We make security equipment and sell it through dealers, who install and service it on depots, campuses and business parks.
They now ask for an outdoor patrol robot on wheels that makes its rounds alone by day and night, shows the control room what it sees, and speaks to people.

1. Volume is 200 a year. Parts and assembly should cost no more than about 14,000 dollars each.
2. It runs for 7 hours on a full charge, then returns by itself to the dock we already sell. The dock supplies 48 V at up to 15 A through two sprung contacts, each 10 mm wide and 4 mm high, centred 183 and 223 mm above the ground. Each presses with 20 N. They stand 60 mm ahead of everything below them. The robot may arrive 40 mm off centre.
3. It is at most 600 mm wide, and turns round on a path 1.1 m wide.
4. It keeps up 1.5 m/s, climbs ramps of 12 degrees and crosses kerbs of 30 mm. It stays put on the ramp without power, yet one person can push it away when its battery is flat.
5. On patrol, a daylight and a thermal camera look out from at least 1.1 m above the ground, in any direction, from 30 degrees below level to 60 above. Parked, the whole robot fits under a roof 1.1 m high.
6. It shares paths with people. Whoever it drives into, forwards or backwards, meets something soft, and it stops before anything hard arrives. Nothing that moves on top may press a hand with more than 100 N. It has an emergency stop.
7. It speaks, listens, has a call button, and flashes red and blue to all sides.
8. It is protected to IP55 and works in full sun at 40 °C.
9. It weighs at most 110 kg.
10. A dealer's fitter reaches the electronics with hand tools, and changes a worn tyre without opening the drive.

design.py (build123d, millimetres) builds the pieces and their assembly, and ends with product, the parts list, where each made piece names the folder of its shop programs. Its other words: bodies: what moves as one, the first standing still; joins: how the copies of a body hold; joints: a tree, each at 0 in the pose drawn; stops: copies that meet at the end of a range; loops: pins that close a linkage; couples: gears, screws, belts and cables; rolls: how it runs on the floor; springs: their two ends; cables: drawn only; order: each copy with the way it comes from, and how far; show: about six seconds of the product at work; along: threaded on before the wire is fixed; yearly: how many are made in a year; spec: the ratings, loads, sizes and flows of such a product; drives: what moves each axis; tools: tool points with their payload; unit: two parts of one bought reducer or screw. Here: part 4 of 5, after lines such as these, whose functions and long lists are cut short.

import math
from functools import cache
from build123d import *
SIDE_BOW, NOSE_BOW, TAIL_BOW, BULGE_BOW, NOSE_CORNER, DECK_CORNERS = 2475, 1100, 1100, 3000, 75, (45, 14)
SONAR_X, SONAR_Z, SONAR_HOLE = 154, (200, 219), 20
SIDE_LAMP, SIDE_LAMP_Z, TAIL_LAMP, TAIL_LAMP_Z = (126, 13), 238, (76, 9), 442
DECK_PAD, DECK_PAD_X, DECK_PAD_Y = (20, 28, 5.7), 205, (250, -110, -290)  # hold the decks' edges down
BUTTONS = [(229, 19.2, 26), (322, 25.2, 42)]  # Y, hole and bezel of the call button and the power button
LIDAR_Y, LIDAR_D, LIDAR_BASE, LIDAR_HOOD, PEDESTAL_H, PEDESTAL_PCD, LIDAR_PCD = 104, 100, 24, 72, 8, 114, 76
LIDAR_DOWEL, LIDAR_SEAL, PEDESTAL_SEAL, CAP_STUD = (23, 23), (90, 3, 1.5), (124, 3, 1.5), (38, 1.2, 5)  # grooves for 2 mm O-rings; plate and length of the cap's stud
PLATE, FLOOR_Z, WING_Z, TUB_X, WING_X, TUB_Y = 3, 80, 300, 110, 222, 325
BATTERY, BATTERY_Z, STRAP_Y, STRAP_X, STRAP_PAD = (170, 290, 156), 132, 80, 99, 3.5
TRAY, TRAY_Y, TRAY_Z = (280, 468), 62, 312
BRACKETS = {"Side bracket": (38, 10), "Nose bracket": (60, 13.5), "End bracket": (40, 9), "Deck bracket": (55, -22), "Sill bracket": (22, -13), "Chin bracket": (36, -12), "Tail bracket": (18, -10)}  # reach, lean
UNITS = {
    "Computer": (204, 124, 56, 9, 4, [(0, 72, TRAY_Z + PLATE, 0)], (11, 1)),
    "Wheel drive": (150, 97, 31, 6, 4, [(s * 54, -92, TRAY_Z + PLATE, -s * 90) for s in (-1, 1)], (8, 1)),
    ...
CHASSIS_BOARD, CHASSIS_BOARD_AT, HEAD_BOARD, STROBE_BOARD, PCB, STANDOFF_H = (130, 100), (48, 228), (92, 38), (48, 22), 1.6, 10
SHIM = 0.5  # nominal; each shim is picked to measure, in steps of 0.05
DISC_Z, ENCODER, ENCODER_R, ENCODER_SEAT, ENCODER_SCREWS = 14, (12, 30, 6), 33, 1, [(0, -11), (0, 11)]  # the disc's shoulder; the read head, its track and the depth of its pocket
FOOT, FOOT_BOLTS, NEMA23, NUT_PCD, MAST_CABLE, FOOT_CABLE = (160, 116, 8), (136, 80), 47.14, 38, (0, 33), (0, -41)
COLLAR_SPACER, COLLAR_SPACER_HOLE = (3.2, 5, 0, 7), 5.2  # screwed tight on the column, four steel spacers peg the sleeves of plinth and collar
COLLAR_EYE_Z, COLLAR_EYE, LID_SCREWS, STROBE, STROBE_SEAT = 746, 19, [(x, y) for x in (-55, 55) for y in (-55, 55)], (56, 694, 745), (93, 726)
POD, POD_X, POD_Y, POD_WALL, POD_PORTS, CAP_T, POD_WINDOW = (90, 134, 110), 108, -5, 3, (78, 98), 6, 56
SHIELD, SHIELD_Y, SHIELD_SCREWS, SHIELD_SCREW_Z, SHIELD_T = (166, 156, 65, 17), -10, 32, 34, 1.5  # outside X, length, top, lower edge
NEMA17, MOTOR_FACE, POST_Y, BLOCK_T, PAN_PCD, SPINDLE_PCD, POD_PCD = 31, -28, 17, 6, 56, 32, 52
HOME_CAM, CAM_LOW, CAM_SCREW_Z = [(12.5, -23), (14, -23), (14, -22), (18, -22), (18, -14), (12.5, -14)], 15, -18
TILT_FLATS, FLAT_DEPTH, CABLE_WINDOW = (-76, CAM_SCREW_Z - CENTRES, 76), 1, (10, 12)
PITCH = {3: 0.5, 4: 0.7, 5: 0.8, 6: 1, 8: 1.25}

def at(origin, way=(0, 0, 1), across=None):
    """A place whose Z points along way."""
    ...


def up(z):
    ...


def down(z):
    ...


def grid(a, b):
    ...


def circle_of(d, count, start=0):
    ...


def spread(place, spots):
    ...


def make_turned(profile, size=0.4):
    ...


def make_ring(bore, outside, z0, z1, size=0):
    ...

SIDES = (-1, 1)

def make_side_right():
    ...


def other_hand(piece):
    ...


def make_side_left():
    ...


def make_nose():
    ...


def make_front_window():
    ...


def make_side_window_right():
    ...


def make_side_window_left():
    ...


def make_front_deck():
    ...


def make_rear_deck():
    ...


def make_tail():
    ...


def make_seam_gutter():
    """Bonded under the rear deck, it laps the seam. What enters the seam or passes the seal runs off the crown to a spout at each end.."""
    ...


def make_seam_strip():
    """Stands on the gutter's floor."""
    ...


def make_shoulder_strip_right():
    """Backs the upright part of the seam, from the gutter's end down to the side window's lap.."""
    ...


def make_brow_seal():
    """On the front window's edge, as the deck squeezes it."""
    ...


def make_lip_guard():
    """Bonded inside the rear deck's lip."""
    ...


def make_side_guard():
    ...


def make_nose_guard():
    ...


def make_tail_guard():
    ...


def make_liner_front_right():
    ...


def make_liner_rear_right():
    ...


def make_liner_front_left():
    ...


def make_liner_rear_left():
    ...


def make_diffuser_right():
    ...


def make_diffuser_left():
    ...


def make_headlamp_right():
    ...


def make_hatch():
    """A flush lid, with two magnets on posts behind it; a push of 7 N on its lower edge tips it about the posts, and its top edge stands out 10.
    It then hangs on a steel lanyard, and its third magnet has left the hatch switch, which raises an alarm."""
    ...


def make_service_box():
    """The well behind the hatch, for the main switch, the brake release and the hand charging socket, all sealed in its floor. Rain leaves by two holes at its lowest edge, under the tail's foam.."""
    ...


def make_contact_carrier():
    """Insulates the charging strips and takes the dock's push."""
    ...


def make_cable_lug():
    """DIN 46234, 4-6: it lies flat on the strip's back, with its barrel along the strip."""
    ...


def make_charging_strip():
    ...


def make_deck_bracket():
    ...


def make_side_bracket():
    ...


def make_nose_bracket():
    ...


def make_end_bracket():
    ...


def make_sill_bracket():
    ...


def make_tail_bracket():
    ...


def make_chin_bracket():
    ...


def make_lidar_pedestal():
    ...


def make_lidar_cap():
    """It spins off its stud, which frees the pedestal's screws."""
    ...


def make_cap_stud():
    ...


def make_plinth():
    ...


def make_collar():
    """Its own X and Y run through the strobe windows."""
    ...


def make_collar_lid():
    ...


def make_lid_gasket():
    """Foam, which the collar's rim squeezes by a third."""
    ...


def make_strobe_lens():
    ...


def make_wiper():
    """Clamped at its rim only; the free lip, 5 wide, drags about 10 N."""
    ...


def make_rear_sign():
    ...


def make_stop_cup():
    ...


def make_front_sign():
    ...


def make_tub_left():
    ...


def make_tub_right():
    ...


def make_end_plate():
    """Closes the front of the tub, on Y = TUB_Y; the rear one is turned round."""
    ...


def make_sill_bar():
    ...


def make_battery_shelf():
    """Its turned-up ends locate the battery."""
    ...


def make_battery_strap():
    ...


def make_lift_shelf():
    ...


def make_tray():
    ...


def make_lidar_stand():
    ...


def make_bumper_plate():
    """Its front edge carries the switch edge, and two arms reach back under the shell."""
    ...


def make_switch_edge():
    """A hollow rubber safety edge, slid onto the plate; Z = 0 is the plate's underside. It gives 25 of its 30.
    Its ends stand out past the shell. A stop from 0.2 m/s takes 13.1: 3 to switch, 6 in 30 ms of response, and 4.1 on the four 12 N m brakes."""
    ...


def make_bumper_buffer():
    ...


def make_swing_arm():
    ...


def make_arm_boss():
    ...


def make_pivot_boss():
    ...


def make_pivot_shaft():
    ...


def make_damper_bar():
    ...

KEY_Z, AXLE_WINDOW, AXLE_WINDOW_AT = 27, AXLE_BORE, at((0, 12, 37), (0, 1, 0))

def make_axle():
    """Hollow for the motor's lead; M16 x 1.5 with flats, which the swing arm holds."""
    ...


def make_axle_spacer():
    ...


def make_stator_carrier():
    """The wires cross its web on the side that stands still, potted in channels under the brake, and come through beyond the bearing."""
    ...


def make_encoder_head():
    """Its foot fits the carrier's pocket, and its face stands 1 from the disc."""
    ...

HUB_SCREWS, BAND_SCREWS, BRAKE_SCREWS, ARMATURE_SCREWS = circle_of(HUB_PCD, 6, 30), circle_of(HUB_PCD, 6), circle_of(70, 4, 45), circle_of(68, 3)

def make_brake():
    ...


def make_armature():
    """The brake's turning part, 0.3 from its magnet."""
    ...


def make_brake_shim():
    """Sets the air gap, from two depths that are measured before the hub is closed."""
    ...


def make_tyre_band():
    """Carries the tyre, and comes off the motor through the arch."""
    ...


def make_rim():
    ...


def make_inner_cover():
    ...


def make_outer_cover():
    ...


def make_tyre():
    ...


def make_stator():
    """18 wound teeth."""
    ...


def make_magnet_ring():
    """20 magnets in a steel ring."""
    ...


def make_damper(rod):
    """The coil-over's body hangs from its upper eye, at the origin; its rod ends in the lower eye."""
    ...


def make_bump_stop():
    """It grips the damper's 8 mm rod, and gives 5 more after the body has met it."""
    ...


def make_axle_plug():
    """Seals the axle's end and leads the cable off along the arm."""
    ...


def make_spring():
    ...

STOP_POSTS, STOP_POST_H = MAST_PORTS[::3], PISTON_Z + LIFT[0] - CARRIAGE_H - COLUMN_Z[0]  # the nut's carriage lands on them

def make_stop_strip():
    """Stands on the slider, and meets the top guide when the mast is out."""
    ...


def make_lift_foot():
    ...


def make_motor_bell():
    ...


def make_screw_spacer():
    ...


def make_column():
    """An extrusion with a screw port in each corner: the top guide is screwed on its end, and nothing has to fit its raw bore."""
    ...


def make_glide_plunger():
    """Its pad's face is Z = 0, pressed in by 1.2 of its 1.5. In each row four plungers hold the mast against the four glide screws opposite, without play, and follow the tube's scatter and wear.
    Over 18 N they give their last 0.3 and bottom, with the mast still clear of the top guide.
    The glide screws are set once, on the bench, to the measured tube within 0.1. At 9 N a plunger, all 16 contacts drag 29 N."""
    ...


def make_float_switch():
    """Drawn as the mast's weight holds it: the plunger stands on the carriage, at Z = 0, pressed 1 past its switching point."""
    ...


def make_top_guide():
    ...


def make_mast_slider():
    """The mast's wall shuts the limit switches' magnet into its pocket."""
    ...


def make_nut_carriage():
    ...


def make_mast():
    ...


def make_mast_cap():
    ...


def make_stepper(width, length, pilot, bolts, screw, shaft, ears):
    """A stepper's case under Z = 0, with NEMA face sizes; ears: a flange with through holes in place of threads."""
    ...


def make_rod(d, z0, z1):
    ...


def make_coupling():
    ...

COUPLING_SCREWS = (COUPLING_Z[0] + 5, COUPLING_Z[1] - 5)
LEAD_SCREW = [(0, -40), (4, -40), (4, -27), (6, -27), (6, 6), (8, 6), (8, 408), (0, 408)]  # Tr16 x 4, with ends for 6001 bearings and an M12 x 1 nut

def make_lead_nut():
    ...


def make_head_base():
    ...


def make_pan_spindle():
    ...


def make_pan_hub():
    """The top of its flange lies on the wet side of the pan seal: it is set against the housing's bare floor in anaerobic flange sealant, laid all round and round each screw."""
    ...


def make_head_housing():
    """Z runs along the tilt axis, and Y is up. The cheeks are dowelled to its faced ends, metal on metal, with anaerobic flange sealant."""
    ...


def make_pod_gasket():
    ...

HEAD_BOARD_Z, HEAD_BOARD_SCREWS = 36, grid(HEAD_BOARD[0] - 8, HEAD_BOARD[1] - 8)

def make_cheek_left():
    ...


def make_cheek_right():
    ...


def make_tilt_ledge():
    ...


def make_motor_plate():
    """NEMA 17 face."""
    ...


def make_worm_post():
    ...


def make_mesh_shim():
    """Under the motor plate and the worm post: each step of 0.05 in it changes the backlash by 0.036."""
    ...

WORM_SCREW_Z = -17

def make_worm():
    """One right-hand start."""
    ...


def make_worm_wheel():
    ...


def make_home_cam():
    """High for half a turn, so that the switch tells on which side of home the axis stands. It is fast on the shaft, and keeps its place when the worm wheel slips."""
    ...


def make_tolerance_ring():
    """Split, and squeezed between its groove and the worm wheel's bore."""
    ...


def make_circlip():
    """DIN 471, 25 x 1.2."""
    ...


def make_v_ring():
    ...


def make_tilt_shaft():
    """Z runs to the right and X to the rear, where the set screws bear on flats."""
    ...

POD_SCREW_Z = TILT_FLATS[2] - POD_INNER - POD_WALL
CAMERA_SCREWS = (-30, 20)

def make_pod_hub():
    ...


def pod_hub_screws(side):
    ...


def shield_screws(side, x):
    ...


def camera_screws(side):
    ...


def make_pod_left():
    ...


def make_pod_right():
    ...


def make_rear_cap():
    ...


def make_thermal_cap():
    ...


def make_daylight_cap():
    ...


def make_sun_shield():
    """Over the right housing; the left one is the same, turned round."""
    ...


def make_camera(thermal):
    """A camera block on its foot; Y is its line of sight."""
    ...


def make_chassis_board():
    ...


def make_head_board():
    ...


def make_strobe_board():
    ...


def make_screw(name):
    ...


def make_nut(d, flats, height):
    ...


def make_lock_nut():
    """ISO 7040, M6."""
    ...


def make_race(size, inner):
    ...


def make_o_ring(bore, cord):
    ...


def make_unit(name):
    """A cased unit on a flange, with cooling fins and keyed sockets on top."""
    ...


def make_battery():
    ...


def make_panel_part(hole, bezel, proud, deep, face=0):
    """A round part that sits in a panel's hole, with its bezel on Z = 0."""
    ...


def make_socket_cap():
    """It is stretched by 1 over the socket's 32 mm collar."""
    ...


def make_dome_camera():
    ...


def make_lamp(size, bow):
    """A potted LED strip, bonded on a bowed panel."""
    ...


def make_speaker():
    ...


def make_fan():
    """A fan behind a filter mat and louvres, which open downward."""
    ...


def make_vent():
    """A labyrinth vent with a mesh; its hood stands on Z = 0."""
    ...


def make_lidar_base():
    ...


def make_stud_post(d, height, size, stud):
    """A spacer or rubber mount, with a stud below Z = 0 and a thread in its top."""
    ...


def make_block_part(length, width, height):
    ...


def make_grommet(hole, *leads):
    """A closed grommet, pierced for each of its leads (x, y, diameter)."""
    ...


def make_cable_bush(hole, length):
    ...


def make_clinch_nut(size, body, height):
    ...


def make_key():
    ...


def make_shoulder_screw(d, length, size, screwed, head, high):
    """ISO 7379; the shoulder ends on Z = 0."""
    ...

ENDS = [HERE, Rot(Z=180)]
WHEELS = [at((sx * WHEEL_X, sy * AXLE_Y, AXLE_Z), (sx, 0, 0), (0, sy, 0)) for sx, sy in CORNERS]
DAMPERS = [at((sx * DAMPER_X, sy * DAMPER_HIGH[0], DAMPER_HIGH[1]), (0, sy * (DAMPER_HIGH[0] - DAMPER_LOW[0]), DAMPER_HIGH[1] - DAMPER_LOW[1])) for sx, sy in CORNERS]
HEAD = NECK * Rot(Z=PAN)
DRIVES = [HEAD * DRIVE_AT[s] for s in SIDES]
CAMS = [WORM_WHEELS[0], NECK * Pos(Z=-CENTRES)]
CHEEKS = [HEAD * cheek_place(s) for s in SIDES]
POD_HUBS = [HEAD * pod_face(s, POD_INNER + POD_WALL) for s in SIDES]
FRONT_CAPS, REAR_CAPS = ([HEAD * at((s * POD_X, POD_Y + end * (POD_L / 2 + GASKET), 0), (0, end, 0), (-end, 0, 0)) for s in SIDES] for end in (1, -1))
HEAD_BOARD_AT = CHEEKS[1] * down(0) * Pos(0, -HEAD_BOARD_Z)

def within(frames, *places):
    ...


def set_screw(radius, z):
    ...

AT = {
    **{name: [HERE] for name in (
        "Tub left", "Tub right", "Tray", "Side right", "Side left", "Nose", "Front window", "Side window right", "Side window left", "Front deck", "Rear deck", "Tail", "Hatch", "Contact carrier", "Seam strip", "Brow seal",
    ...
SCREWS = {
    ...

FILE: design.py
    "Head motor screw": ("ISO4762 M3x10", within(DRIVES, *spread(up(MOTOR_FACE + BLOCK_T), grid(NEMA17, NEMA17)))),
    "Worm screw": ("ISO4026 M3x4", within(DRIVES, set_screw(6.5, WORM_SCREW_Z))),
    "Cam set screw": ("ISO4026 M4x6", within(CAMS, set_screw(12.5 - FLAT_DEPTH + 6, CAM_SCREW_Z))),
    "Head board screw": ("ISO7380 M3x6", spread(HEAD_BOARD_AT * up(6 + PCB), HEAD_BOARD_SCREWS)),
    "Pod hub screw": ("ISO10642 M3x8", [HEAD * p for s in SIDES for p in pod_hub_screws(s)]),
    "Pod set screw": ("ISO4026 M5x6", within(POD_HUBS, set_screw(12.5 - FLAT_DEPTH + 6, POD_SCREW_Z))),
    "Camera screw": ("ISO10642 M3x10", [HEAD * p for s in SIDES for p in camera_screws(s)]),
    "Cap screw": ("ISO10642 M3x16", within(FRONT_CAPS + REAR_CAPS, *spread(up(CAP_T), grid(*POD_PORTS)))),
    "Shield screw": ("ISO7380 M3x16", [HEAD * p for s in SIDES for p in shield_screws(s, SHIELD[0])]),
}
AT.update({name: places for name, (_, places) in SCREWS.items()})


def copies(name, shape=None):
    shape = shape or make_screw(SCREWS[name][0])
    return [place * shape for place in AT[name]]


if __name__ == "__main__":
    assembly = Compound(children=[
        *copies("Tub left", make_tub_left()),  # Tub left
        *copies("Tub right", make_tub_right()),  # Tub right
        *copies("Tray", make_tray()),  # Tray
        *copies("Side right", make_side_right()),  # Side right
        *copies("Side left", make_side_left()),  # Side left
        *copies("Nose", make_nose()),  # Nose
        *copies("Front window", make_front_window()),  # Front window
        *copies("Side window right", make_side_window_right()),  # Side window right
        *copies("Side window left", make_side_window_left()),  # Side window left
        *copies("Front deck", make_front_deck()),  # Front deck
        *copies("Rear deck", make_rear_deck()),  # Rear deck
        *copies("Tail", make_tail()),  # Tail

        *copies("Hatch", make_hatch()),  # Hatch
        *copies("Contact carrier", make_contact_carrier()),  # Contact carrier
        *copies("Seam strip", make_seam_strip()),  # Seam strip
        *copies("Seam gutter", make_seam_gutter()),  # Seam gutter
        *copies("Seam pad", make_block_part(*DECK_PAD)),  # Seam pad
        *copies("Shoulder strip right", make_shoulder_strip_right()),  # Shoulder strip right
        *copies("Shoulder strip left", other_hand(make_shoulder_strip_right())),  # Shoulder strip left
        *copies("Brow seal", make_brow_seal()),  # Brow seal
        *copies("Liner front right", make_liner_front_right()),  # Liner front right
        *copies("Liner rear right", make_liner_rear_right()),  # Liner rear right
        *copies("Liner front left", make_liner_front_left()),  # Liner front left
        *copies("Liner rear left", make_liner_rear_left()),  # Liner rear left
        *copies("Diffuser right", make_diffuser_right()),  # Diffuser right
        *copies("Diffuser left", make_diffuser_left()),  # Diffuser left
        *copies("Headlamp right", make_headlamp_right()),  # Headlamp right
        *copies("Headlamp left", other_hand(make_headlamp_right())),  # Headlamp left
        *copies("Column", make_column()),  # Column
        *copies("Plinth", make_plinth()),  # Plinth
        *copies("Collar lid", make_collar_lid()),  # Collar lid
        *copies("Axle", make_axle()),  # Axle
        *copies("Axle spacer", make_axle_spacer()),  # Axle spacer
        *copies("Stator carrier", make_stator_carrier()),  # Stator carrier
        *copies("Stator", make_stator()),  # Stator
        *copies("Magnet ring", make_magnet_ring()),  # Magnet ring
        *copies("Brake", make_brake()),  # Brake
        *copies("Armature", make_armature()),  # Armature
        *copies("Encoder disc", make_ring(50.05, 74, DISC_Z, DISC_Z + 1)),  # Encoder disc
        *copies("Rim", make_rim()),  # Rim
        *copies("Inner cover", make_inner_cover()),  # Inner cover
        *copies("Outer cover", make_outer_cover()),  # Outer cover
        *copies("Tyre", make_tyre()),  # Tyre
        *copies("Axle seal", make_ring(22, 32, 0.5, 6)),  # Axle seal
        *copies("Lift foot", make_lift_foot()),  # Lift foot
        *copies("Motor bell", make_motor_bell()),  # Motor bell
        *copies("Lead screw", make_turned(LEAD_SCREW)),  # Lead screw
        *copies("Screw spacer", make_screw_spacer()),  # Screw spacer
        *copies("Coupling", make_coupling()),  # Coupling
        *copies("Computer", make_unit("Computer")),  # Computer
        *copies("Wheel drive", make_unit("Wheel drive")),  # Wheel drive
        *copies("Router", make_unit("Router")),  # Router
        *copies("Converter 24 V", make_unit("Converter 24 V")),  # Converter 24 V
        *copies("Converter 12 V", make_unit("Converter 12 V")),  # Converter 12 V
        *copies("Amplifier", make_unit("Amplifier")),  # Amplifier
        *copies("Contactor", make_unit("Contactor")),  # Contactor
        *copies("Charge relay", make_unit("Charge relay")),  # Charge relay
        *copies("Fuse block", make_unit("Fuse block")),  # Fuse block
        *copies("Safety relay", make_unit("Safety relay")),  # Safety relay
        *copies("Side bracket", make_side_bracket()),  # Side bracket
        *copies("Nose bracket", make_nose_bracket()),  # Nose bracket
        *copies("End bracket", make_end_bracket()),  # End bracket
        *copies("Sill bracket", make_sill_bracket()),  # Sill bracket
        *copies("Tail bracket", make_tail_bracket()),  # Tail bracket
        *copies("Chin bracket", make_chin_bracket()),  # Chin bracket
        *copies("End plate", make_end_plate()),  # End plate
        *copies("Sill bar", make_sill_bar()),  # Sill bar
        *copies("Battery shelf", make_battery_shelf()),  # Battery shelf
        *copies("Battery", make_battery()),  # Battery
        *copies("Battery strap", make_battery_strap()),  # Battery strap
        *copies("Lift shelf", make_lift_shelf()),  # Lift shelf
        *copies("Lidar stand", make_lidar_stand()),  # Lidar stand
        *copies("Bumper plate", make_bumper_plate()),  # Bumper plate
        *copies("Switch edge", make_switch_edge()),  # Switch edge
        *copies("Bumper buffer", make_bumper_buffer()),  # Bumper buffer
        *copies("Bumper nut", make_clinch_nut(6, 11, 4)),  # Bumper nut
        *copies("Bracket nut", make_clinch_nut(4, 7.9, 2)),  # Bracket nut
        *copies("Wing bracket nut", make_clinch_nut(4, 7.9, 2)),  # Wing bracket nut
        *copies("Left tub nut", make_clinch_nut(4, 7.9, 2)),  # Left tub nut
        *copies("Right tub nut", make_clinch_nut(4, 7.9, 2)),  # Right tub nut
        *copies("Tray nut", make_clinch_nut(4, 7.9, 2)),  # Tray nut
        *copies("Stand nut", make_clinch_nut(4, 7.9, 2)),  # Stand nut
        *copies("Shelf nut", make_clinch_nut(5, 8.7, 2)),  # Shelf nut
        *copies("Battery pad", make_block_part(150, 30, STRAP_PAD)),  # Battery pad
        *copies("Side guard", make_side_guard()),  # Side guard
        *copies("Nose guard", make_nose_guard()),  # Nose guard
        *copies("Tail guard", make_tail_guard()),  # Tail guard
        *copies("Lip guard", make_lip_guard()),  # Lip guard
        *copies("Front grommet", make_grommet(32, (0, 0, 3))),  # Front grommet
        *copies("Rear grommet", make_grommet(32, (0, 0, 3), (-6, 4, 4), (-6, -4, 4))),  # Rear grommet
        *copies("Wheel grommet", make_grommet(16, (0, 0, 6))),  # Wheel grommet
        *copies("Edge grommet", make_grommet(10, (0, 0, 3))),  # Edge grommet
        *copies("Isolator", make_stud_post(15, TRAY_Z - WING_Z, 4, 6)),  # Isolator
        *copies("Standoff", make_ring(3, 4.2, 0, STANDOFF_H)),  # Standoff
        *copies("Chassis board", make_chassis_board()),  # Chassis board
        *copies("Speaker", make_speaker()),  # Speaker
        *copies("Sill lamp", make_block_part(70, 13, 3)),  # Sill lamp
        *copies("Pivot boss", make_pivot_boss()),  # Pivot boss
        *copies("Pivot shaft", make_pivot_shaft()),  # Pivot shaft
        *copies("Damper bar", make_damper_bar()),  # Damper bar
        *copies("Swing arm", make_swing_arm()),  # Swing arm
        *copies("Arm boss", make_arm_boss()),  # Arm boss
        *copies("Bush", make_turned([(7.5, -11), (8.5, -11), (8.5, 0), (11.5, 0), (11.5, 1), (7.5, 1)], 0.2)),  # Bush
        *copies("Pivot washer", make_ring(8.4, 24, 0, 2)),  # Pivot washer
        *copies("Damper", make_damper(False)),  # Damper
        *copies("Damper rod", make_damper(True)),  # Damper rod
        *copies("Spring", make_spring()),  # Spring
        *copies("Spring collar", make_ring(24, 36, 0, 6, 0.4)),  # Spring collar
        *copies("Upper eye screw", make_shoulder_screw(10, 16, 8, 13, 16, 7)),  # Upper eye screw
        *copies("Lower eye screw", make_shoulder_screw(10, 16, 8, 13, 16, 7)),  # Lower eye screw
        *copies("Axle nut", make_nut(16, 24, 8)),  # Axle nut
        *copies("Axle plug", make_axle_plug()),  # Axle plug
        *copies("Window bush", make_cable_bush(AXLE_WINDOW, 8)),  # Window bush
        *copies("Key", make_key()),  # Key
        *copies("Encoder head", make_encoder_head()),  # Encoder head
        *copies("Wheel bearing inner", make_race("6203", True)),  # Wheel bearing inner
        *copies("Wheel bearing outer", make_race("6203", False)),  # Wheel bearing outer
        *copies("Hub O-ring", make_o_ring(134, 2)),  # Hub O-ring
        *copies("Lift motor", make_stepper(57, 76, 38.1, NEMA23, 4, 8, True)),  # Lift motor
        *copies("Lift rotor", make_rod(8, -20, 20)),  # Lift rotor
        *copies("Screw bearing inner", make_race("6001", True)),  # Screw bearing inner
        *copies("Screw bearing outer", make_race("6001", False)),  # Screw bearing outer
        *copies("Lock nut", make_nut(12, 18, 6)),  # Lock nut
        *copies("Mast slider", make_mast_slider()),  # Mast slider
        *copies("Lead nut", make_lead_nut()),  # Lead nut
        *copies("Slider magnet", make_ring(0, 6, 0, 3)),  # Slider magnet
        *copies("Lift switch", make_block_part(20, 12, 4)),  # Lift switch
        *copies("Mast", make_mast()),  # Mast
        *copies("Top guide", make_top_guide()),  # Top guide
        *copies("Wiper", make_wiper()),  # Wiper
        *copies("Stop post", make_stud_post(10, STOP_POST_H, 6, 8)),  # Stop post
        *copies("Stop strip", make_stop_strip()),  # Stop strip
        *copies("Mast cap", make_mast_cap()),  # Mast cap
        *copies("Lidar pedestal", make_lidar_pedestal()),  # Lidar pedestal
        *copies("Lidar", make_lidar_base()),  # Lidar
        *copies("Lidar hood", make_rod(LIDAR_D, 0, LIDAR_HOOD)),  # Lidar hood
        *copies("Lidar cap", make_lidar_cap()),  # Lidar cap
        *copies("Sonar", make_panel_part(SONAR_HOLE, 30, 3, 22, 15)),  # Sonar
        *copies("Side lamp", make_lamp(SIDE_LAMP, SIDE_BOW)),  # Side lamp
        *copies("Tail lamp", make_lamp(TAIL_LAMP, TAIL_BOW)),  # Tail lamp
        *copies("Dome camera", make_dome_camera()),  # Dome camera
        *copies("Microphone", make_rod(12, 0, 6)),  # Microphone
        *copies("Call button", make_panel_part(*BUTTONS[0][1:], 4, 24, 13)),  # Call button
        *copies("Power button", make_panel_part(*BUTTONS[1][1:], 4, 24, 24)),  # Power button
        *copies("Call button nut", make_ring(19, 24, 0, 3)),  # Call button nut
        *copies("Power button nut", make_ring(25, 30, 0, 3)),  # Power button nut
        *copies("Cable lug", make_cable_lug()),  # Cable lug
        *copies("Charging strip", make_charging_strip()),  # Charging strip
        *copies("Service box", make_service_box()),  # Service box
        *copies("Box magnet", make_ring(0, 10, 0, 3)),  # Box magnet
        *copies("Hatch magnet", make_ring(0, 10, 0, 3)),  # Hatch magnet
        *copies("Hatch switch", make_block_part(20, 12, 4)),  # Hatch switch
        *copies("Main switch", make_panel_part(22.2, 36, 18, 34, 16)),  # Main switch
        *copies("Charge socket", make_panel_part(22.2, 32, 5, 26, 17)),  # Charge socket
        *copies("Socket cap", make_socket_cap()),  # Socket cap
        *copies("Stop button", make_panel_part(22.2, 30, 9, 22, 20)),  # Stop button
        *copies("Panel nut", make_ring(22, 28, 0, 4)),  # Panel nut
        *copies("Rear sign", make_rear_sign()),  # Rear sign
        *copies("Front sign", make_front_sign()),  # Front sign
        *copies("Collar", make_collar()),  # Collar
        *copies("Red lens", make_strobe_lens()),  # Red lens
        *copies("Blue lens", make_strobe_lens()),  # Blue lens
        *copies("Strobe board", make_strobe_board()),  # Strobe board
        *copies("Strobe nut", make_nut(3, 5.5, 2.4)),  # Strobe nut
        *copies("Collar camera", make_panel_part(COLLAR_EYE + 0.2, 23, 1.2, 24, 10)),  # Collar camera
        *copies("Camera nut", make_ring(19, 24, 0, 3)),  # Camera nut
        *copies("Lid gasket", make_lid_gasket()),  # Lid gasket
        *copies("Head base", make_head_base()),  # Head base
        *copies("Head nut", make_lock_nut()),  # Head nut
        *copies("Base O-ring", make_o_ring(60, 2)),  # Base O-ring
        *copies("Pan seal", make_ring(66, 78, 0, 5)),  # Pan seal
        *copies("Pan spindle", make_pan_spindle()),  # Pan spindle
        *copies("Slip ring", make_turned([(0, 0), (6.45, 0), (6.45, 22), (3.05, 22), (3.05, 19), (4.55, 19), (4.55, 8), (0, 8)], 0)),  # Slip ring
        *copies("Slip ring rotor", make_turned([(0, 8.05), (4.5, 8.05), (4.5, 18.95), (3, 18.95), (3, 28), (0, 28)], 0)),  # Slip ring rotor
        *copies("Pan hub", make_pan_hub()),  # Pan hub
        *copies("Pan bearing inner", make_race("6805", True)),  # Pan bearing inner
        *copies("Pan bearing outer", make_race("6805", False)),  # Pan bearing outer
        *copies("Head housing", make_head_housing()),  # Head housing
        *copies("Cheek left", make_cheek_left()),  # Cheek left
        *copies("Cheek right", make_cheek_right()),  # Cheek right
        *copies("Tilt bearing inner", make_race("6805", True)),  # Tilt bearing inner
        *copies("Tilt bearing outer", make_race("6805", False)),  # Tilt bearing outer
        *copies("Tilt seal", make_v_ring()),  # Tilt seal
        *copies("Tilt shaft", make_tilt_shaft()),  # Tilt shaft
        *copies("Shaft bush", make_cable_bush(CABLE_WINDOW[1], 5)),  # Shaft bush
        *copies("Worm wheel", make_worm_wheel()),  # Worm wheel
        *copies("Worm", make_worm()),  # Worm
        *copies("Motor plate", make_motor_plate()),  # Motor plate
        *copies("Head motor", make_stepper(42.3, 28, 22, NEMA17, 3, 5, False)),  # Head motor
        *copies("Head rotor", make_rod(5, -20, 19)),  # Head rotor
        *copies("Worm post", make_worm_post()),  # Worm post
        *copies("Tilt ledge", make_tilt_ledge()),  # Tilt ledge
        *copies("Worm bearing inner", make_race("625", True)),  # Worm bearing inner
        *copies("Worm bearing outer", make_race("625", False)),  # Worm bearing outer
        *copies("Home switch", make_block_part(8, 8, 14)),  # Home switch
        *copies("Board post", make_stud_post(5.5, 6, 3, 5)),  # Board post
        *copies("Head board", make_head_board()),  # Head board
        *copies("Pod left", make_pod_left()),  # Pod left
        *copies("Pod right", make_pod_right()),  # Pod right
        *copies("Pod hub", make_pod_hub()),  # Pod hub
        *copies("Pod O-ring", make_o_ring(39, 2)),  # Pod O-ring
        *copies("Shaft O-ring", make_o_ring(22, 2)),  # Shaft O-ring
        *copies("Pod breather", make_panel_part(6.2, 10, 3, 5, 5)),  # Pod breather
        *copies("Thermal cap", make_thermal_cap()),  # Thermal cap
        *copies("Daylight cap", make_daylight_cap()),  # Daylight cap
        *copies("Rear cap", make_rear_cap()),  # Rear cap
        *copies("Pod gasket", make_pod_gasket()),  # Pod gasket
        *copies("Germanium window", make_rod(62, 0, 3)),  # Germanium window
        *copies("Glass window", make_rod(62, 0, 3)),  # Glass window
        *copies("Pod lamp", make_panel_part(14.2, 18, 3, 14, 9)),  # Pod lamp
        *copies("Pod lamp nut", make_ring(14, 18, 0, 3)),  # Pod lamp nut
        *copies("Shield pad", make_block_part(16, 40, SHIELD[2] - SHIELD_T - POD[2] / 2)),  # Shield pad
        *copies("Thermal camera", make_camera(True)),  # Thermal camera
        *copies("Daylight camera", make_camera(False)),  # Daylight camera
        *copies("Sun shield", make_sun_shield()),  # Sun shield
        *copies("Shield spacer", make_ring(3.2, 8, 0, SHIELD[0] - SHIELD_T - POD_X - POD[0] / 2)),  # Shield spacer
        *copies("Charge diode", make_unit("Charge diode")),  # Charge diode
        *copies("Branch fuses", make_unit("Branch fuses")),  # Branch fuses
        *copies("Brake battery", make_unit("Brake battery")),  # Brake battery
        *copies("Brake release", make_panel_part(22.2, 28, 8, 26, 18)),  # Brake release
        *copies("Stop cup", make_stop_cup()),  # Stop cup
        *copies("Deck bracket", make_deck_bracket()),  # Deck bracket
        *copies("Deck pad", make_block_part(*DECK_PAD)),  # Deck pad
        *copies("Fan", make_fan()),  # Fan
        *copies("Fan nut", make_clinch_nut(4, 7.9, 2)),  # Fan nut
        *copies("Vent", make_vent()),  # Vent
        *copies("Vent nut", make_nut(63, 70, 6)),  # Vent nut
        *copies("Tyre band", make_tyre_band()),  # Tyre band
        *copies("Brake shim", make_brake_shim()),  # Brake shim
        *copies("Bearing shim", make_ring(33, 39.9, 0, SHIM)),  # Bearing shim
        *copies("Bump stop", make_bump_stop()),  # Bump stop
        *copies("Nut carriage", make_nut_carriage()),  # Nut carriage
        *copies("Float switch", make_float_switch()),  # Float switch
        *copies("Slider glide", make_screw("ISO4026 M8x10")),  # Slider glide
        *copies("Guide glide", make_screw("ISO4026 M8x20")),  # Guide glide
        *copies("Slider plunger", make_glide_plunger()),  # Slider plunger
        *copies("Guide plunger", make_glide_plunger()),  # Guide plunger
        *copies("Cap stud", make_cap_stud()),  # Cap stud
        *copies("Lidar dowel", make_rod(4, 0, 20)),  # Lidar dowel
        *copies("Lidar O-ring", make_o_ring(88, 2)),  # Lidar O-ring
        *copies("Pedestal O-ring", make_o_ring(122, 2)),  # Pedestal O-ring
        *copies("Cheek dowel", make_rod(3, 0, 10)),  # Cheek dowel
        *copies("Home cam", make_home_cam()),  # Home cam
        *copies("Tolerance ring", make_tolerance_ring()),  # Tolerance ring
        *copies("Circlip", make_circlip()),  # Circlip
        *copies("Tilt stop pin", make_rod(4, 0, 14)),  # Tilt stop pin
        *copies("Mesh shim", make_mesh_shim()),  # Mesh shim
        *copies("Nose bracket screw"),  # Nose bracket screw
        *copies("Tail screw"),  # Tail screw
        *copies("Fan screw"),  # Fan screw
        *copies("Band screw"),  # Band screw
        *copies("Cam set screw"),  # Cam set screw
        *copies("Strap screw"),  # Strap screw
        *copies("Bay screw"),  # Bay screw
        *copies("Wing screw"),  # Wing screw
        *copies("Unit screw"),  # Unit screw
        *copies("Tray screw"),  # Tray screw
        *copies("Board screw"),  # Board screw
        *copies("Speaker screw"),  # Speaker screw
        *copies("Stand screw"),  # Stand screw
        *copies("Bumper screw"),  # Bumper screw
        *copies("End bracket screw"),  # End bracket screw
        *copies("Side bracket screw"),  # Side bracket screw
        *copies("Sill screw"),  # Sill screw
        *copies("Shaft set screw"),  # Shaft set screw
        *copies("Pivot screw"),  # Pivot screw
        *copies("Brake screw"),  # Brake screw
        *copies("Encoder screw"),  # Encoder screw
        *copies("Armature screw"),  # Armature screw
        *copies("Inner hub screw"),  # Inner hub screw
        *copies("Outer hub screw"),  # Outer hub screw
        *copies("Foot screw"),  # Foot screw
        *copies("Bell screw"),  # Bell screw
        *copies("Lift motor screw"),  # Lift motor screw
        *copies("Coupling screw"),  # Coupling screw
        *copies("Nut screw"),  # Nut screw
        *copies("Slider screw"),  # Slider screw
        *copies("Mast cap screw"),  # Mast cap screw
        *copies("Head bolt"),  # Head bolt
        *copies("Pedestal screw"),  # Pedestal screw
        *copies("Lidar screw"),  # Lidar screw
        *copies("Terminal screw"),  # Terminal screw
        *copies("Strip screw"),  # Strip screw
        *copies("Collar spacer", make_ring(*COLLAR_SPACER)),  # Collar spacer
        *copies("Collar screw"),  # Collar screw
        *copies("Guide screw"),  # Guide screw
        *copies("Strobe screw"),  # Strobe screw
        *copies("Lid screw"),  # Lid screw
        *copies("Spindle screw"),  # Spindle screw
        *copies("Pan hub screw"),  # Pan hub screw
        *copies("Cheek screw"),  # Cheek screw
        *copies("Drive screw"),  # Drive screw
        *copies("Ledge screw"),  # Ledge screw
        *copies("Head motor screw"),  # Head motor screw
        *copies("Worm screw"),  # Worm screw
        *copies("Head board screw"),  # Head board screw
        *copies("Pod hub screw"),  # Pod hub screw
        *copies("Pod set screw"),  # Pod set screw
        *copies("Camera screw"),  # Camera screw
        *copies("Cap screw"),  # Cap screw
        *copies("Shield screw"),  # Shield screw
    ])


# The product

WHITE, BLUE, GREY, BLACK, YELLOW = "#ecebe2 paint", "#2a4a8c paint", "#47484b paint", "#1c1c1f paint", "#d9d832 plastic"
STEEL, SHEET_ALU, BAR_ALU, PROFILE = "mild steel S235", "aluminium 5052-H32", "aluminium 6061-T6", "aluminium 6063-T6"
MADE = [
    ("ABS", WHITE, "Side right", "Side left", "Nose", "Liner front right", "Liner rear right", "Liner front left", "Liner rear left"),
    ("ABS", BLUE, "Front deck", "Rear deck", "Plinth"),
    ("ABS", BLACK, "Collar", "Collar lid"),
    ("ABS", "black plastic", "Service box", "Seam gutter"),
    ("ABS", GREY, "Tail"),
    ("PC", "#111116 plastic", "Front window", "Side window right", "Side window left"),
    ("acrylic", YELLOW, "Rear sign", "Front sign"),
    ("PA12", GREY, "Hatch"),
    ("PA12", "#d9d832 paint", "Stop cup"),
    ("PA12", "black plastic", "Contact carrier"),
    ("resin", "#ffffff plastic", "Diffuser right", "Diffuser left"),
    ("copper", "nickel", "Charging strip"),
    (STEEL, BLACK, "Tub left", "Tub right", "Battery shelf", "Lift shelf", "Pivot boss", "Battery strap", "Lidar stand"),
    ("structural steel S355", BLACK, "End plate", "Sill bar", "Bumper plate", "Damper bar"),
    (STEEL, "zinc steel", "Swing arm", "Arm boss", "Home cam"),
    ("stainless steel 304", "stainless steel", "Mesh shim"),
    ("alloy steel 42CrMo4", "zinc steel", "Axle"),
    ("stainless steel 420", "stainless steel", "Pivot shaft"),
    ("stainless steel 303", "stainless steel", "Axle spacer", "Screw spacer", "Pan spindle", "Tilt shaft", "Worm"),
    ("spring steel", "#c0281e paint", "Spring"),
    ("phosphor bronze", "bronze", "Worm wheel"),
    (SHEET_ALU, "aluminium", "Tray", "Stop strip", *BRACKETS),
    (SHEET_ALU, WHITE, "Sun shield"),
    (BAR_ALU, "aluminium", "Stator carrier", "Lift foot", "Motor bell", "Pan hub", "Motor plate", "Worm post", "Tilt ledge", "Pod hub", "Top guide", "Mast slider"),
    (BAR_ALU, "#2b2b30 paint", "Rim", "Tyre band", "Inner cover", "Outer cover"),
    (BAR_ALU, BLUE, "Lidar pedestal", "Lidar cap"),
    (BAR_ALU, WHITE, "Mast cap", "Head base", "Cheek left", "Cheek right", "Thermal cap", "Daylight cap", "Rear cap"),
    (PROFILE, "aluminium", "Column"),
    (PROFILE, WHITE, "Mast", "Head housing", "Pod left", "Pod right"),
    ("acetal (POM)", "black plastic", "Nut carriage"),
    ("rubber EPDM", "black rubber", "Wiper", "Pod gasket"),
    ("foam", "black rubber", "Side guard", "Nose guard", "Tail guard", "Lip guard", "Lid gasket"),  # closed-cell EPDM
    ("FR4", "green plastic", "Chassis board", "Head board", "Strobe board"),
]


def thread(male, d, pitch, start, end):
    return {"male": male, "d": d, "pitch": pitch, "from": list(start), "to": list(end)}


def threads_in(places, size, depth):
    return [thread(False, size, PITCH[size], p.position, (p * up(-depth)).position) for p in places]


def bought(name, finish, material, grams, *threads):
    return {"bought": name, "finish": finish, "material": material, "grams": grams, **({"threads": list(threads)} if threads else {})}


def panel_thread(d, deep=14):
    return thread(True, d, 1, (0, 0, 0), (0, 0, -deep))


def panel_nut(d, height):
    return bought(f"panel nut M{d} x 1", "black plastic", "plastic", 2, thread(False, d, 1, (0, 0, 0), (0, 0, height)))


COIL_OVER, SLIP_RING, LIDAR_NAME = "coil-over damper 137 mm, 32 mm stroke, M24 x 1.5 body, spherical eyes", "capsule slip ring 12.5 mm, 12 circuits 2 A", "16-line lidar 12 V 9 W, Ethernet, IP67"
LIFT_MOTOR, HEAD_MOTOR, SCREW_SET = "NEMA 23 closed-loop stepper motor 48 V 1.2 N m with encoder and CAN driver, terminator and lowering-enable input", "NEMA 17 stepper motor 1 A 0.16 N m", "lead screw Tr16 x 4 with bronze flange nut"
BRAKE = "permanent-magnet power-off brake 24 V 8 W, 12 N m"
HUB_MOTOR = "frameless outer-rotor brushless motor 48 V 250 W, 138 x 26, 20 magnets"
# Every screw and nut goes in with threadlocker, which also seals those that pass through a housing.
BOUGHT = {
    **{name: {"bought": standard} for name, (standard, _) in SCREWS.items()},
    **{name: {"bought": SCREWS[name][0], "finish": "stainless steel"} for name in ("Cap screw", "Shield screw", "Camera screw", "Pod hub screw", "Cheek screw", "Drive screw", "Ledge screw", "Head bolt", "Pedestal screw", "Band screw", "Fan screw")},
    **{f"{name} bearing {ring}": {"bought": "BEARING " + size} for name, size in (("Wheel", "6203"), ("Screw", "6001"), ("Pan", "6805"), ("Tilt", "6805"), ("Worm", "625")) for ring in ("inner", "outer")},
    **{name: {"bought": standard} for name, standard in (
        ("Bumper nut", "CLINCH M6"), ("Shelf nut", "CLINCH M5"), ("Standoff", "STANDOFF M3x10"), ("Axle nut", "ISO4035 M16x1.5"), ("Lock nut", "ISO4035 M12x1"), ("Head nut", "ISO7040 M6"), ("Strobe nut", "ISO4032 M3"),
        ("Cheek dowel", "ISO2338 3x10"), ("Tilt stop pin", "ISO2338 4x14"), ("Lidar dowel", "ISO2338 4x20"), ("Lidar O-ring", "ORING 88x2"), ("Pedestal O-ring", "ORING 122x2"),
        ("Base O-ring", "ORING 60x2"), ("Pod O-ring", "ORING 39x2"), ("Shaft O-ring", "ORING 22x2"), ("Hub O-ring", "ORING 134x2"), ("Box magnet", "MAGNET 10x3"), ("Hatch magnet", "MAGNET 10x3"), ("Slider magnet", "MAGNET 6x3"))},
    **{name: {"bought": "CLINCH M4"} for name in ("Bracket nut", "Wing bracket nut", "Left tub nut", "Right tub nut", "Tray nut", "Stand nut", "Fan nut")},
    "Battery pad": bought("EPDM foam tape 30 x 5", "black rubber", "foam", 3),  # drawn as the strap squeezes it
    "Brow seal": bought("EPDM foam edge seal 3 x 14", "black rubber", "foam", 5),
    "Seam strip": bought("self-adhesive closed-cell EPDM foam seal 8 x 8", "black rubber", "foam", 4),
    "Shoulder strip right": bought("self-adhesive EPDM lip strip 16 x 3", "black rubber", "rubber EPDM", 3),
    "Shoulder strip left": bought("self-adhesive EPDM lip strip 16 x 3, left", "black rubber", "rubber EPDM", 3),
    "Shield pad": bought("self-adhesive rubber pad 16 x 40", "white plastic", "rubber EPDM", 6),
    "Stop post": bought("spacer M6 x 40, male and female", "zinc steel", "steel", 28, thread(True, 6, 1, (0, 0, 0), (0, 0, -8))),
    "Cable lug": bought("crimp ring lug M4 for 2.5 to 6 mm2, DIN 46234", "tin", "copper", 1.5),
    "Battery": bought("sealed LiFePO4 battery 48 V 24 Ah, 60 A, IP65, with BMS protection, thermistor, coulomb counter and RS-485 port", "#30343a paint", "steel", 13500),
    "Computer": bought("fanless computer 24 V 45 W with recorder, isolated RS-485, alarm input and four GMSL camera ports, power over coax", "#26282c paint", "aluminium", 1700),
    "Wheel drive": bought("dual servo drive 48 V, 2 x 15 A, 30 A peak, CAN, with safe direction inputs, 24 V brake supply and a diode input for brake release", "#26282c paint", "aluminium", 450),
    "Router": bought("5G and Wi-Fi router with one PoE port and antennas, 12 V 8 W", "#33363c paint", "aluminium", 380),
    "Converter 24 V": bought("DC converter 48 V to 24 V 8 A", "aluminium", "aluminium", 320),
    "Converter 12 V": bought("DC converter 48 V to 12 V 10 A", "aluminium", "aluminium", 320),
    "Amplifier": bought("audio amplifier 24 V 2 x 15 W", "#26282c paint", "aluminium", 110),
    "Contactor": bought("DC contactor 48 V 100 A with bus terminals, coil 24 V", "black plastic", "plastic", 380),
    "Charge relay": bought("relay 48 V 30 A, normally closed, coil 12 V", "black plastic", "plastic", 70),
    "Fuse block": bought("fuse block with fuses 58 V of 40 A, 20 A and 10 A", "black plastic", "plastic", 130),
    "Safety relay": bought("configurable two-channel safety relay 24 V with inputs for stop button, key and two edges, and four outputs", "#d8b820 plastic", "plastic", 240),
    "Charge diode": bought("ideal diode module 100 V 30 A with two separate inputs", "aluminium", "aluminium", 60),
    "Branch fuses": bought("fuse and terminal block with fuses 58 V of 5 A and 3 x 2 A", "black plastic", "plastic", 80),
    "Brake battery": bought("NiMH buffer battery 24 V 0.6 Ah with charger and 2 A fuse", "#30343a paint", "plastic", 290),
    "Brake release": bought("key switch 22 mm 24 V 3 A, spring return, one make and two break contacts, IP65", "black plastic", "plastic", 30, panel_thread(22)),
    "Fan": bought("filter fan 80 mm 24 V 3 W with thermostat, IP55", "black plastic", "plastic", 130),
    "Vent": bought("labyrinth vent M63 x 1.5, IP55", "black plastic", "PA6", 35, thread(True, 63, 1.5, (0, 0, 0), (0, 0, -12))),
    "Vent nut": bought("lock nut M63 x 1.5", "black plastic", "PA6", 8, thread(False, 63, 1.5, (0, 0, 0), (0, 0, 6))),
    **{name: bought("self-adhesive reclosable mushroom fastener 20 x 28, mated pair on foam tape", "black plastic", "foam", 2) for name in ("Deck pad", "Seam pad")},
    "Cap stud": bought("bonding stud M5 x 5 on a 38 mm plate", "stainless steel", "stainless steel", 11, thread(True, 5, 0.8, (0, 0, 0), (0, 0, CAP_STUD[2]))),
    "Bump stop": bought("split polyurethane bump stop 8 x 22 x 10", "#d8b820 plastic", "rubber", 4),
    "Brake shim": bought("air gap shim 52 x 84 for the brake, 0.1 to 1", "steel", "steel", 13),
    "Bearing shim": bought("shim ring 33 x 40, 0.1 to 1", "steel", "steel", 1.5),  # leaves the hub 0.05 of end play
    "Float switch": bought("plunger limit switch M8 24 V, closed while pressed, opens after 1 mm", "stainless steel", "stainless steel", 9, thread(True, 8, 1.25, (0, 0, 30), (0, 0, 1))),
    **{name: bought(f"acetal glide screw M8 x {length} with a locking patch", "white plastic", "acetal (POM)", 0.07 * length, thread(True, 8, 1.25, (0, 0, 0), (0, 0, -length))) for name, length in (("Slider glide", 10), ("Guide glide", 20))},
    **{name: bought("spring plunger M8 x 12 with a flat acetal pad and a locking patch, 1.5 mm stroke, 5 to 10 N", "white plastic", "acetal (POM)", 1, thread(True, 8, 1.25, (0, 0, -1), (0, 0, -13))) for name in ("Slider plunger", "Guide plunger")},
    "Tolerance ring": {**bought("torque-limiting tolerance ring 25 x 10, slips at 5 N m", "steel", "spring steel", 2), "flexible": True},
    "Circlip": {**bought("circlip DIN 471 25 x 1.2", "blackened steel", "spring steel", 2), "flexible": True},
    "Speaker": bought("waterproof speaker 66 mm 15 W 4 ohm", "black plastic", "plastic", 190),
    "Isolator": bought("rubber mount 15 x 12 M4", "black rubber", "rubber", 8, thread(True, 4, 0.7, (0, 0, 0), (0, 0, -6)), *threads_in([up(12)], 4, 7)),
    **{name: bought("membrane grommet for a 32 mm hole", "black rubber", "rubber", 6) for name in ("Front grommet", "Rear grommet")},
    "Wheel grommet": bought("membrane grommet for a 16 mm hole", "black rubber", "rubber", 2),
    "Edge grommet": bought("membrane grommet for a 10 mm hole", "black rubber", "rubber", 1),
    "Axle plug": bought("sealed angled hub motor plug, 9 poles, for a 9 mm bore", "black rubber", "rubber NBR", 6),
    "Window bush": bought("nylon cable bush for a 9 mm hole", "white plastic", "PA6", 0.1),
    "Shaft bush": bought("nylon cable bush for a 12 mm hole", "white plastic", "PA6", 0.3),
    "Switch edge": bought("safety switch edge 34 x 25, 8.2 kilohm, switches at 3 mm, 22 mm of overtravel", "black rubber", "rubber EPDM", 295),
    "Bumper buffer": bought("rubber buffer 34 x 12 x 10", "black rubber", "rubber", 5),
    "Sill lamp": bought("potted LED strip blue 12 V 1 W", "#3040ff plastic", "plastic", 4),
    "Side lamp": bought("potted LED strip white 12 V 1.5 W", "#cfe6ff plastic", "plastic", 7),
    "Tail lamp": bought("potted LED strip red 12 V 1 W", "#d83418 plastic", "plastic", 3),
    "Headlamp right": bought("flexible LED strip white 12 V 2 W", "white plastic", "plastic", 2),
    "Headlamp left": bought("flexible LED strip white 12 V 2 W, left", "white plastic", "plastic", 2),
    "Bush": bought("flanged PTFE-lined bush 15 x 17 x 12", "bronze", "bronze", 6),
    "Pivot washer": bought("large washer 8.4 x 24 x 2", "zinc steel", "stainless steel", 6),
    "Damper": bought(COIL_OVER, "#202024 paint", "aluminium", 120, thread(True, 24, 1.5, (0, 0, -13), (0, 0, -45))),
    "Damper rod": bought(COIL_OVER, "chrome", "steel", 110),
    "Spring collar": bought("spring collar M24 x 1.5", "aluminium", "aluminium", 9, thread(False, 24, 1.5, (0, 0, 0), (0, 0, 6))),
    **{name: bought("shoulder screw 10 x 16 M8, class 12.9, zinc flake", "zinc flake", "steel", 25, thread(True, 8, 1.25, (0, 0, 0), (0, 0, -13))) for name in ("Upper eye screw", "Lower eye screw")},
    "Key": bought("parallel key 6 x 6 x 14", "steel", "steel", 3.6),
    "Stator": bought(HUB_MOTOR, "copper", "steel", 1150),
    "Magnet ring": bought(HUB_MOTOR, "steel", "steel", 480),
    "Brake": bought(BRAKE, "zinc steel", "steel", 380, *threads_in(spread(down(31), BRAKE_SCREWS), 4, 9)),
    "Armature": bought(BRAKE, "steel", "steel", 145),
    "Encoder disc": bought("absolute optical encoder disc, 1024 lines", "chrome", "stainless steel", 12),
    "Encoder head": bought("optical encoder read head 5 V, RS-485", "black plastic", "plastic", 3),
    "Axle seal": bought("shaft seal 22 x 32 x 5.5", "black rubber", "rubber NBR", 5),
    "Tyre": bought("solid rubber tyre 204 x 60", "black rubber", "rubber NR", 790),
    "Lift motor": bought(LIFT_MOTOR, "#202024 paint", "steel", 900),
    "Lift rotor": bought(LIFT_MOTOR, "steel", "steel", 16),
    "Lead screw": bought(SCREW_SET, "steel", "steel", 530, thread(True, 12, 1, (0, 0, -17), (0, 0, -27))),
    "Lead nut": bought(SCREW_SET, "bronze", "bronze", 165),
    "Coupling": bought("shaft coupling 8 x 8, 25 x 28", "aluminium", "aluminium", 30, *threads_in([set_screw(12.5, z) for z in COUPLING_SCREWS], 4, 8.5)),
    "Lift switch": bought("Hall limit switch 12 V", "black plastic", "plastic", 3),
    "Lidar": bought(LIDAR_NAME, "aluminium", "aluminium", 420, *threads_in(spread(down(0), circle_of(LIDAR_PCD, 4)), 4, 10)),
    "Lidar hood": bought(LIDAR_NAME, "#0e0c0e plastic", "plastic", 480),
    "Sonar": bought("waterproof ultrasonic sensor 12 V, RS-485", "#77787a plastic", "plastic", 18),
    "Dome camera": bought("fisheye dome camera 12 V 3 W", "#0c0c12 plastic", "plastic", 90),
    "Collar camera": bought("wide-angle night camera 12 V 2 W", "#0c0c12 plastic", "plastic", 22, panel_thread(19)),
    "Microphone": bought("waterproof microphone capsule", "black plastic", "plastic", 3),
    "Call button": bought("push button 19 mm 12 V, IP67", "stainless steel", "stainless steel", 22, panel_thread(19)),
    "Power button": bought("push button 25 mm 12 V, IP67", "stainless steel", "stainless steel", 40, panel_thread(25)),
    "Main switch": bought("key-locked battery switch 48 V 100 A, IP67, with panel gasket; the key comes out when on and when off", "#c0281e plastic", "plastic", 75, panel_thread(22)),
    "Charge socket": bought("charging socket 48 V 20 A, IP67, with panel gasket", "black plastic", "plastic", 40, panel_thread(22)),
    "Socket cap": bought("rubber sealing cap for a 32 mm socket, IP67", "black rubber", "rubber EPDM", 4),
    "Collar spacer": bought("spacer sleeve 5 x 3.2 x 7", "stainless steel", "stainless steel", 0.6),
    "Hatch switch": bought("potted reed switch 24 V", "black plastic", "plastic", 2),
    "Stop button": bought("emergency stop switch 22 mm, latching, three break contacts, 20 mm behind the panel, side plug", "#a81c14 plastic", "plastic", 30, panel_thread(22)),

    **{name: panel_nut(*size) for name, size in (("Panel nut", (22, 4)), ("Call button nut", (19, 3)), ("Power button nut", (25, 3)), ("Camera nut", (19, 3)), ("Pod lamp nut", (14, 3)))},
    "Pan seal": bought("shaft seal 66 x 78 x 5", "black rubber", "rubber NBR", 9),
    "Tilt seal": bought("V-ring seal V-25A", "black rubber", "rubber NBR", 2),
    "Pod breather": bought("screw-in ePTFE membrane breather M6 with seal, IP67", "white plastic", "PA6", 0.5, thread(True, 6, 1, (0, 0, 0), (0, 0, -5))),
    "Slip ring": bought(SLIP_RING, "black plastic", "plastic", 8),
    "Slip ring rotor": bought(SLIP_RING, "black plastic", "plastic", 3),
    "Head motor": bought(HEAD_MOTOR, "#202024 paint", "steel", 190, *threads_in(spread(up(0), grid(NEMA17, NEMA17)), 3, 5)),
    "Head rotor": bought(HEAD_MOTOR, "steel", "steel", 6),
    "Home switch": bought("inductive home switch 12 V, side sensing, 1.5 mm", "black plastic", "plastic", 3),
    "Board post": bought("spacer M3 x 6, male and female", "brass", "brass", 1, thread(True, 3, 0.5, (0, 0, 0), (0, 0, -5)), *threads_in([up(6)], 3, 5)),
    "Germanium window": bought("germanium window 62 x 3", "#8c8f94 plastic", "glass", 48),
    "Glass window": bought("coated glass window 62 x 3", "#161c16 plastic", "glass", 23),
    "Pod lamp": bought("infrared lamp 12 V 1 W", "#55554c plastic", "plastic", 6, panel_thread(14)),
    **{name: bought(what, "#202024 paint", "aluminium", grams, *threads_in([at((0, y, POD_WALL - POD[2] / 2), (0, 0, -1)) for y in CAMERA_SCREWS], 3, 8))
       for name, what, grams in (("Thermal camera", "thermal camera block 12 V 3 W, composite video", 260), ("Daylight camera", "zoom camera block 12 V 5 W, Ethernet, with video input and RS-485", 330))},
    "Shield spacer": bought("nylon spacer 3.2 x 8 x 11.5", "white plastic", "PA6", 1),
}


def each(*names):
    return [f"{name}-{k + 1}" for name in names for k in range(len(AT[name]))]


def share(k, count, *names):
    """The k-th of count equal shares of these pieces' copies."""
    return [copy for name in names for copy in each(name)[k * len(AT[name]) // count:(k + 1) * len(AT[name]) // count]]


def place_of(copy):
    name, _, number = copy.rpartition("-")
    return AT[name][int(number) - 1]


def point(place, *local):
    return [round(v, 3) for v in (place * Pos(*local or (0, 0, 0))).position]


def way(place, *local):
    return [round(v, 5) for v in (place * Pos(*local or (0, 0, 1))).position - place.position]


def put(what, direction=None, travel=60, **more):
    return {"put": what if isinstance(what, list) else [what], **({"from": list(direction), "travel": travel} if direction else {}), **more}


def fit(what, travel=45, sign=1):
    """Each copy comes in along its own Z."""
    steps = {}
    for copy in what if isinstance(what, list) else [what]:
        steps.setdefault(tuple(way(place_of(copy), 0, 0, sign)), []).append(copy)
    return [put(group, direction, travel) for direction, group in steps.items()]


def group(name, steps, direction, travel):
    return [{"group": name, "steps": steps}, put("@" + name, direction, travel)]


def rings(name, k):
    return [f"{name} bearing inner-{k}", f"{name} bearing outer-{k}"]


UP, DOWN = (0, 0, 1), (0, 0, -1)
NAMES = ["front left", "front right", "rear left", "rear right"]


def corner_steps(k):
    n, wheel, damper, mine = k + 1, WHEELS[k], DAMPERS[k], lambda *names: share(k, 4, *names)
    out, inward = way(wheel), way(wheel, 0, 0, -1)
    tyre = group(f"tyre {n}", [put(mine("Tyre band")), put(mine("Tyre"), out, 70)], out, 80) + fit(mine("Band screw"))
    return group(NAMES[k] + " corner", [
        put(mine("Axle")), *fit(mine("Key", "Window bush"), 15),
        *group(f"stator {n}", [put(mine("Stator carrier")), put(mine("Stator"), out), put(mine("Brake"), out), *fit(mine("Brake screw")), *fit(mine("Encoder head")), *fit(mine("Encoder screw"))], inward, 90),
        *group(f"inner cover {n}", [put(mine("Inner cover")), put(mine("Bearing shim"), out), put(rings("Wheel", 2 * n - 1), out), put(mine("Axle seal"), inward), put(mine("Encoder disc"), out), put(mine("Hub O-ring")[:1], out)], inward, 70),
        *group(f"rim {n}", [put(mine("Rim")), put(mine("Magnet ring"), out)], out, 80), *fit(mine("Inner hub screw")),
        *group(f"outer cover {n}", [put(mine("Outer cover")), put(rings("Wheel", 2 * n), inward), put(mine("Brake shim"), inward), put(mine("Armature"), inward), *fit(mine("Armature screw")), put(mine("Hub O-ring")[1:], inward)], out, 40), *fit(mine("Outer hub screw")),
        put(mine("Axle spacer"), inward), *group(f"arm {n}", [put(mine("Swing arm")), put(mine("Arm boss"), inward), *fit(mine("Bush"))], inward, 70), *fit(mine("Axle nut")), *fit(mine("Axle plug"), 10),
        *group(f"coil-over {n}", [put(mine("Damper", "Damper rod")), put(mine("Bump stop"), out, 30), put(mine("Spring"), way(damper), 130), *fit(mine("Spring collar"))], inward, 60), *fit(mine("Lower eye screw")),
    ], out, 130) + fit(mine("Pivot washer")) + fit(mine("Pivot screw")) + fit(mine("Upper eye screw")) + tyre


def drive_steps(k):
    n, along, back = k + 1, way(DRIVES[k]), way(DRIVES[k], 0, 0, -1)
    return fit(share(k, 2, "Mesh shim"), 10) + group(("tilt", "pan")[k] + " drive", [
        put(f"Motor plate-{n}"), put([f"Head motor-{n}", f"Head rotor-{n}"], back), *fit(share(k, 2, "Head motor screw")), put(f"Worm-{n}", along), *fit(f"Worm screw-{n}", 20),
        *group(f"post {n}", [put(f"Worm post-{n}"), put(rings("Worm", n), back)], along, 20),
    ], way(DRIVES[k], 1, 0, 0), 70) + fit(share(k, 2, "Drive screw"))


def pod_steps(k):
    n, out, fore, aft = k + 1, way(CHEEKS[k]), way(HEAD, 0, 1, 0), way(HEAD, 0, -1, 0)
    mine, side = lambda *names: share(k, 2, *names), ("left", "right")[k]
    camera, cap, pane = (("Thermal camera-1", "Thermal cap-1", "Germanium window-1"), ("Daylight camera-1", "Daylight cap-1", "Glass window-1"))[k]
    return [
        *fit(mine("Tilt seal")), *fit(mine("Shaft O-ring")),
        *group(side + " pod", [
            put(f"Pod {side}-1"), {"group": side + " hub", "steps": [put(mine("Pod hub")), *fit(mine("Pod O-ring"), sign=-1)]},
            {"put": [f"@{side} hub"], "path": [way(CHEEKS[k], 0, 0, 20), way(HEAD, 0, -110, 0)]}, *fit(mine("Pod hub screw", "Pod breather")),
        ], out, 40), *fit(mine("Pod set screw"), 90),
        put(camera, aft, 130), *fit(mine("Camera screw"), 15),
        put(f"Pod gasket-{n}", fore), *group(side + " front", [put(cap), *fit(pane), *(fit(["Pod lamp-1", "Pod lamp nut-1"]) if k else [])], fore, 40), *fit(share(k, 4, "Cap screw")),
        put(f"Pod gasket-{n + 2}", aft), put(f"Rear cap-{n}", aft), *fit(share(k + 2, 4, "Cap screw")),
        *fit(mine("Shield spacer", "Shield pad")), put(mine("Sun shield"), out, 120), *fit(mine("Shield screw")),
    ]


def side_steps(k):
    side, out, inward = ("left", "right")[k], (SIDES[k], 0, 0), (-SIDES[k], 0, 0)
    return group(side + " side", [
        put(f"Side {side}-1"), put(f"Side window {side}-1", inward), put([f"Liner front {side}-1", f"Liner rear {side}-1"], inward, 80),
        put(share(k, 2, "Side bracket", "Deck bracket") + [f"Sill bracket-{k + 1}"], inward), put(f"Bracket nut-{k + 1}", UP, 10), *fit(share(k, 2, "Deck pad"), 10), put(f"Side guard-{k + 1}", inward), *fit(share(k, 2, "Side lamp")),
    ], out, 120) + fit(share(k, 2, "Side bracket screw")) + fit(f"Sill screw-{k + 1}")


def screwed_units(z, screws):
    return [put(each(*[name for name in UNITS if UNITS[name][5][0][2] == z]), UP, 260), *fit(each(screws), 20)]


ORDER = [
    put("Tub left-1"), *fit(each("Left tub nut"), 10), *group("right half", [put("Tub right-1"), *fit(each("Right tub nut"), 10)], (1, 0, 0), 60),
    *group("battery shelf", [put("Battery shelf-1"), *fit(each("Shelf nut"), 10)], UP, 200), put("Lift shelf-1", UP, 100), put("Sill bar-1", DOWN), *fit(each("Pivot boss")), put(each("Damper bar"), (1, 0, 0), 280),
    *[step for k, end in enumerate(ENDS) for step in group(f"end {k + 1}", [put(f"End plate-{k + 1}"), *fit(share(k, 2, "Fan nut"), 10)], way(end, 0, 1, 0), 60)],
    *fit(each("Fan", "Vent")), *fit(each("Fan screw", "Vent nut"), 50), put(each("Bumper nut"), UP, 15), *fit(each("Front grommet", "Rear grommet", "Wheel grommet", "Edge grommet"), 20), *fit(each("Sill lamp")),
    put(each("Pivot shaft"), (1, 0, 0), 330), *fit(each("Shaft set screw")),
    *[step for k in range(4) for step in corner_steps(k)],
    *group("lift", [
        put("Lift foot-1"), put("Column-1", UP),
        *group("screw drive", [
            put("Motor bell-1"), put(rings("Screw", 1), DOWN, 70), put("Screw spacer-1", UP), put(rings("Screw", 2), UP), put("Lead screw-1", UP), *fit("Lock nut-1", 60),
            *group("lift motor", [put(["Lift motor-1", "Lift rotor-1"]), put("Coupling-1", UP), *fit("Coupling screw-1")], DOWN, 60), *fit(each("Lift motor screw"), 80), *fit("Coupling screw-2"),
        ], DOWN, 430), *fit(each("Bell screw", "Stop post"), 560),
        *group("carriage", [put("Nut carriage-1"), put("Lead nut-1", DOWN), *fit(each("Nut screw"))], UP, 240),
        *group("mast", [put("Mast slider-1"), put(each("Slider magnet", "Float switch"), UP), put("Mast-1", UP), *fit(each("Slider screw", "Stop strip", "Slider glide", "Slider plunger"), 60)], UP, 240),
        *fit(each("Lift switch")),
    ], UP, 240), *fit(each("Foot screw"), 80),
    *screwed_units(FLOOR_Z + PLATE, "Bay screw"),
    put("Battery-1", UP, 200), *[step for n in (1, 2) for step in group(f"strap {n}", [put(f"Battery strap-{n}"), put(f"Battery pad-{n}", DOWN, 170)], UP, 200)], *fit(each("Strap screw"), 180),
    put(each("Speaker", "Isolator"), UP), *fit(each("Speaker screw")), *screwed_units(WING_Z, "Wing screw"),
    *group("electronics", [put("Tray-1"), put(each("Standoff", "Tray nut"), DOWN), *screwed_units(TRAY_Z + PLATE, "Unit screw"), put("Chassis board-1", UP), *fit(each("Board screw"))], UP, 60), *fit(each("Tray screw")),
    *group("lidar stand", [put("Lidar stand-1"), *fit(each("Stand nut"), 10)], UP, 120), *fit(each("Stand screw"), 20),
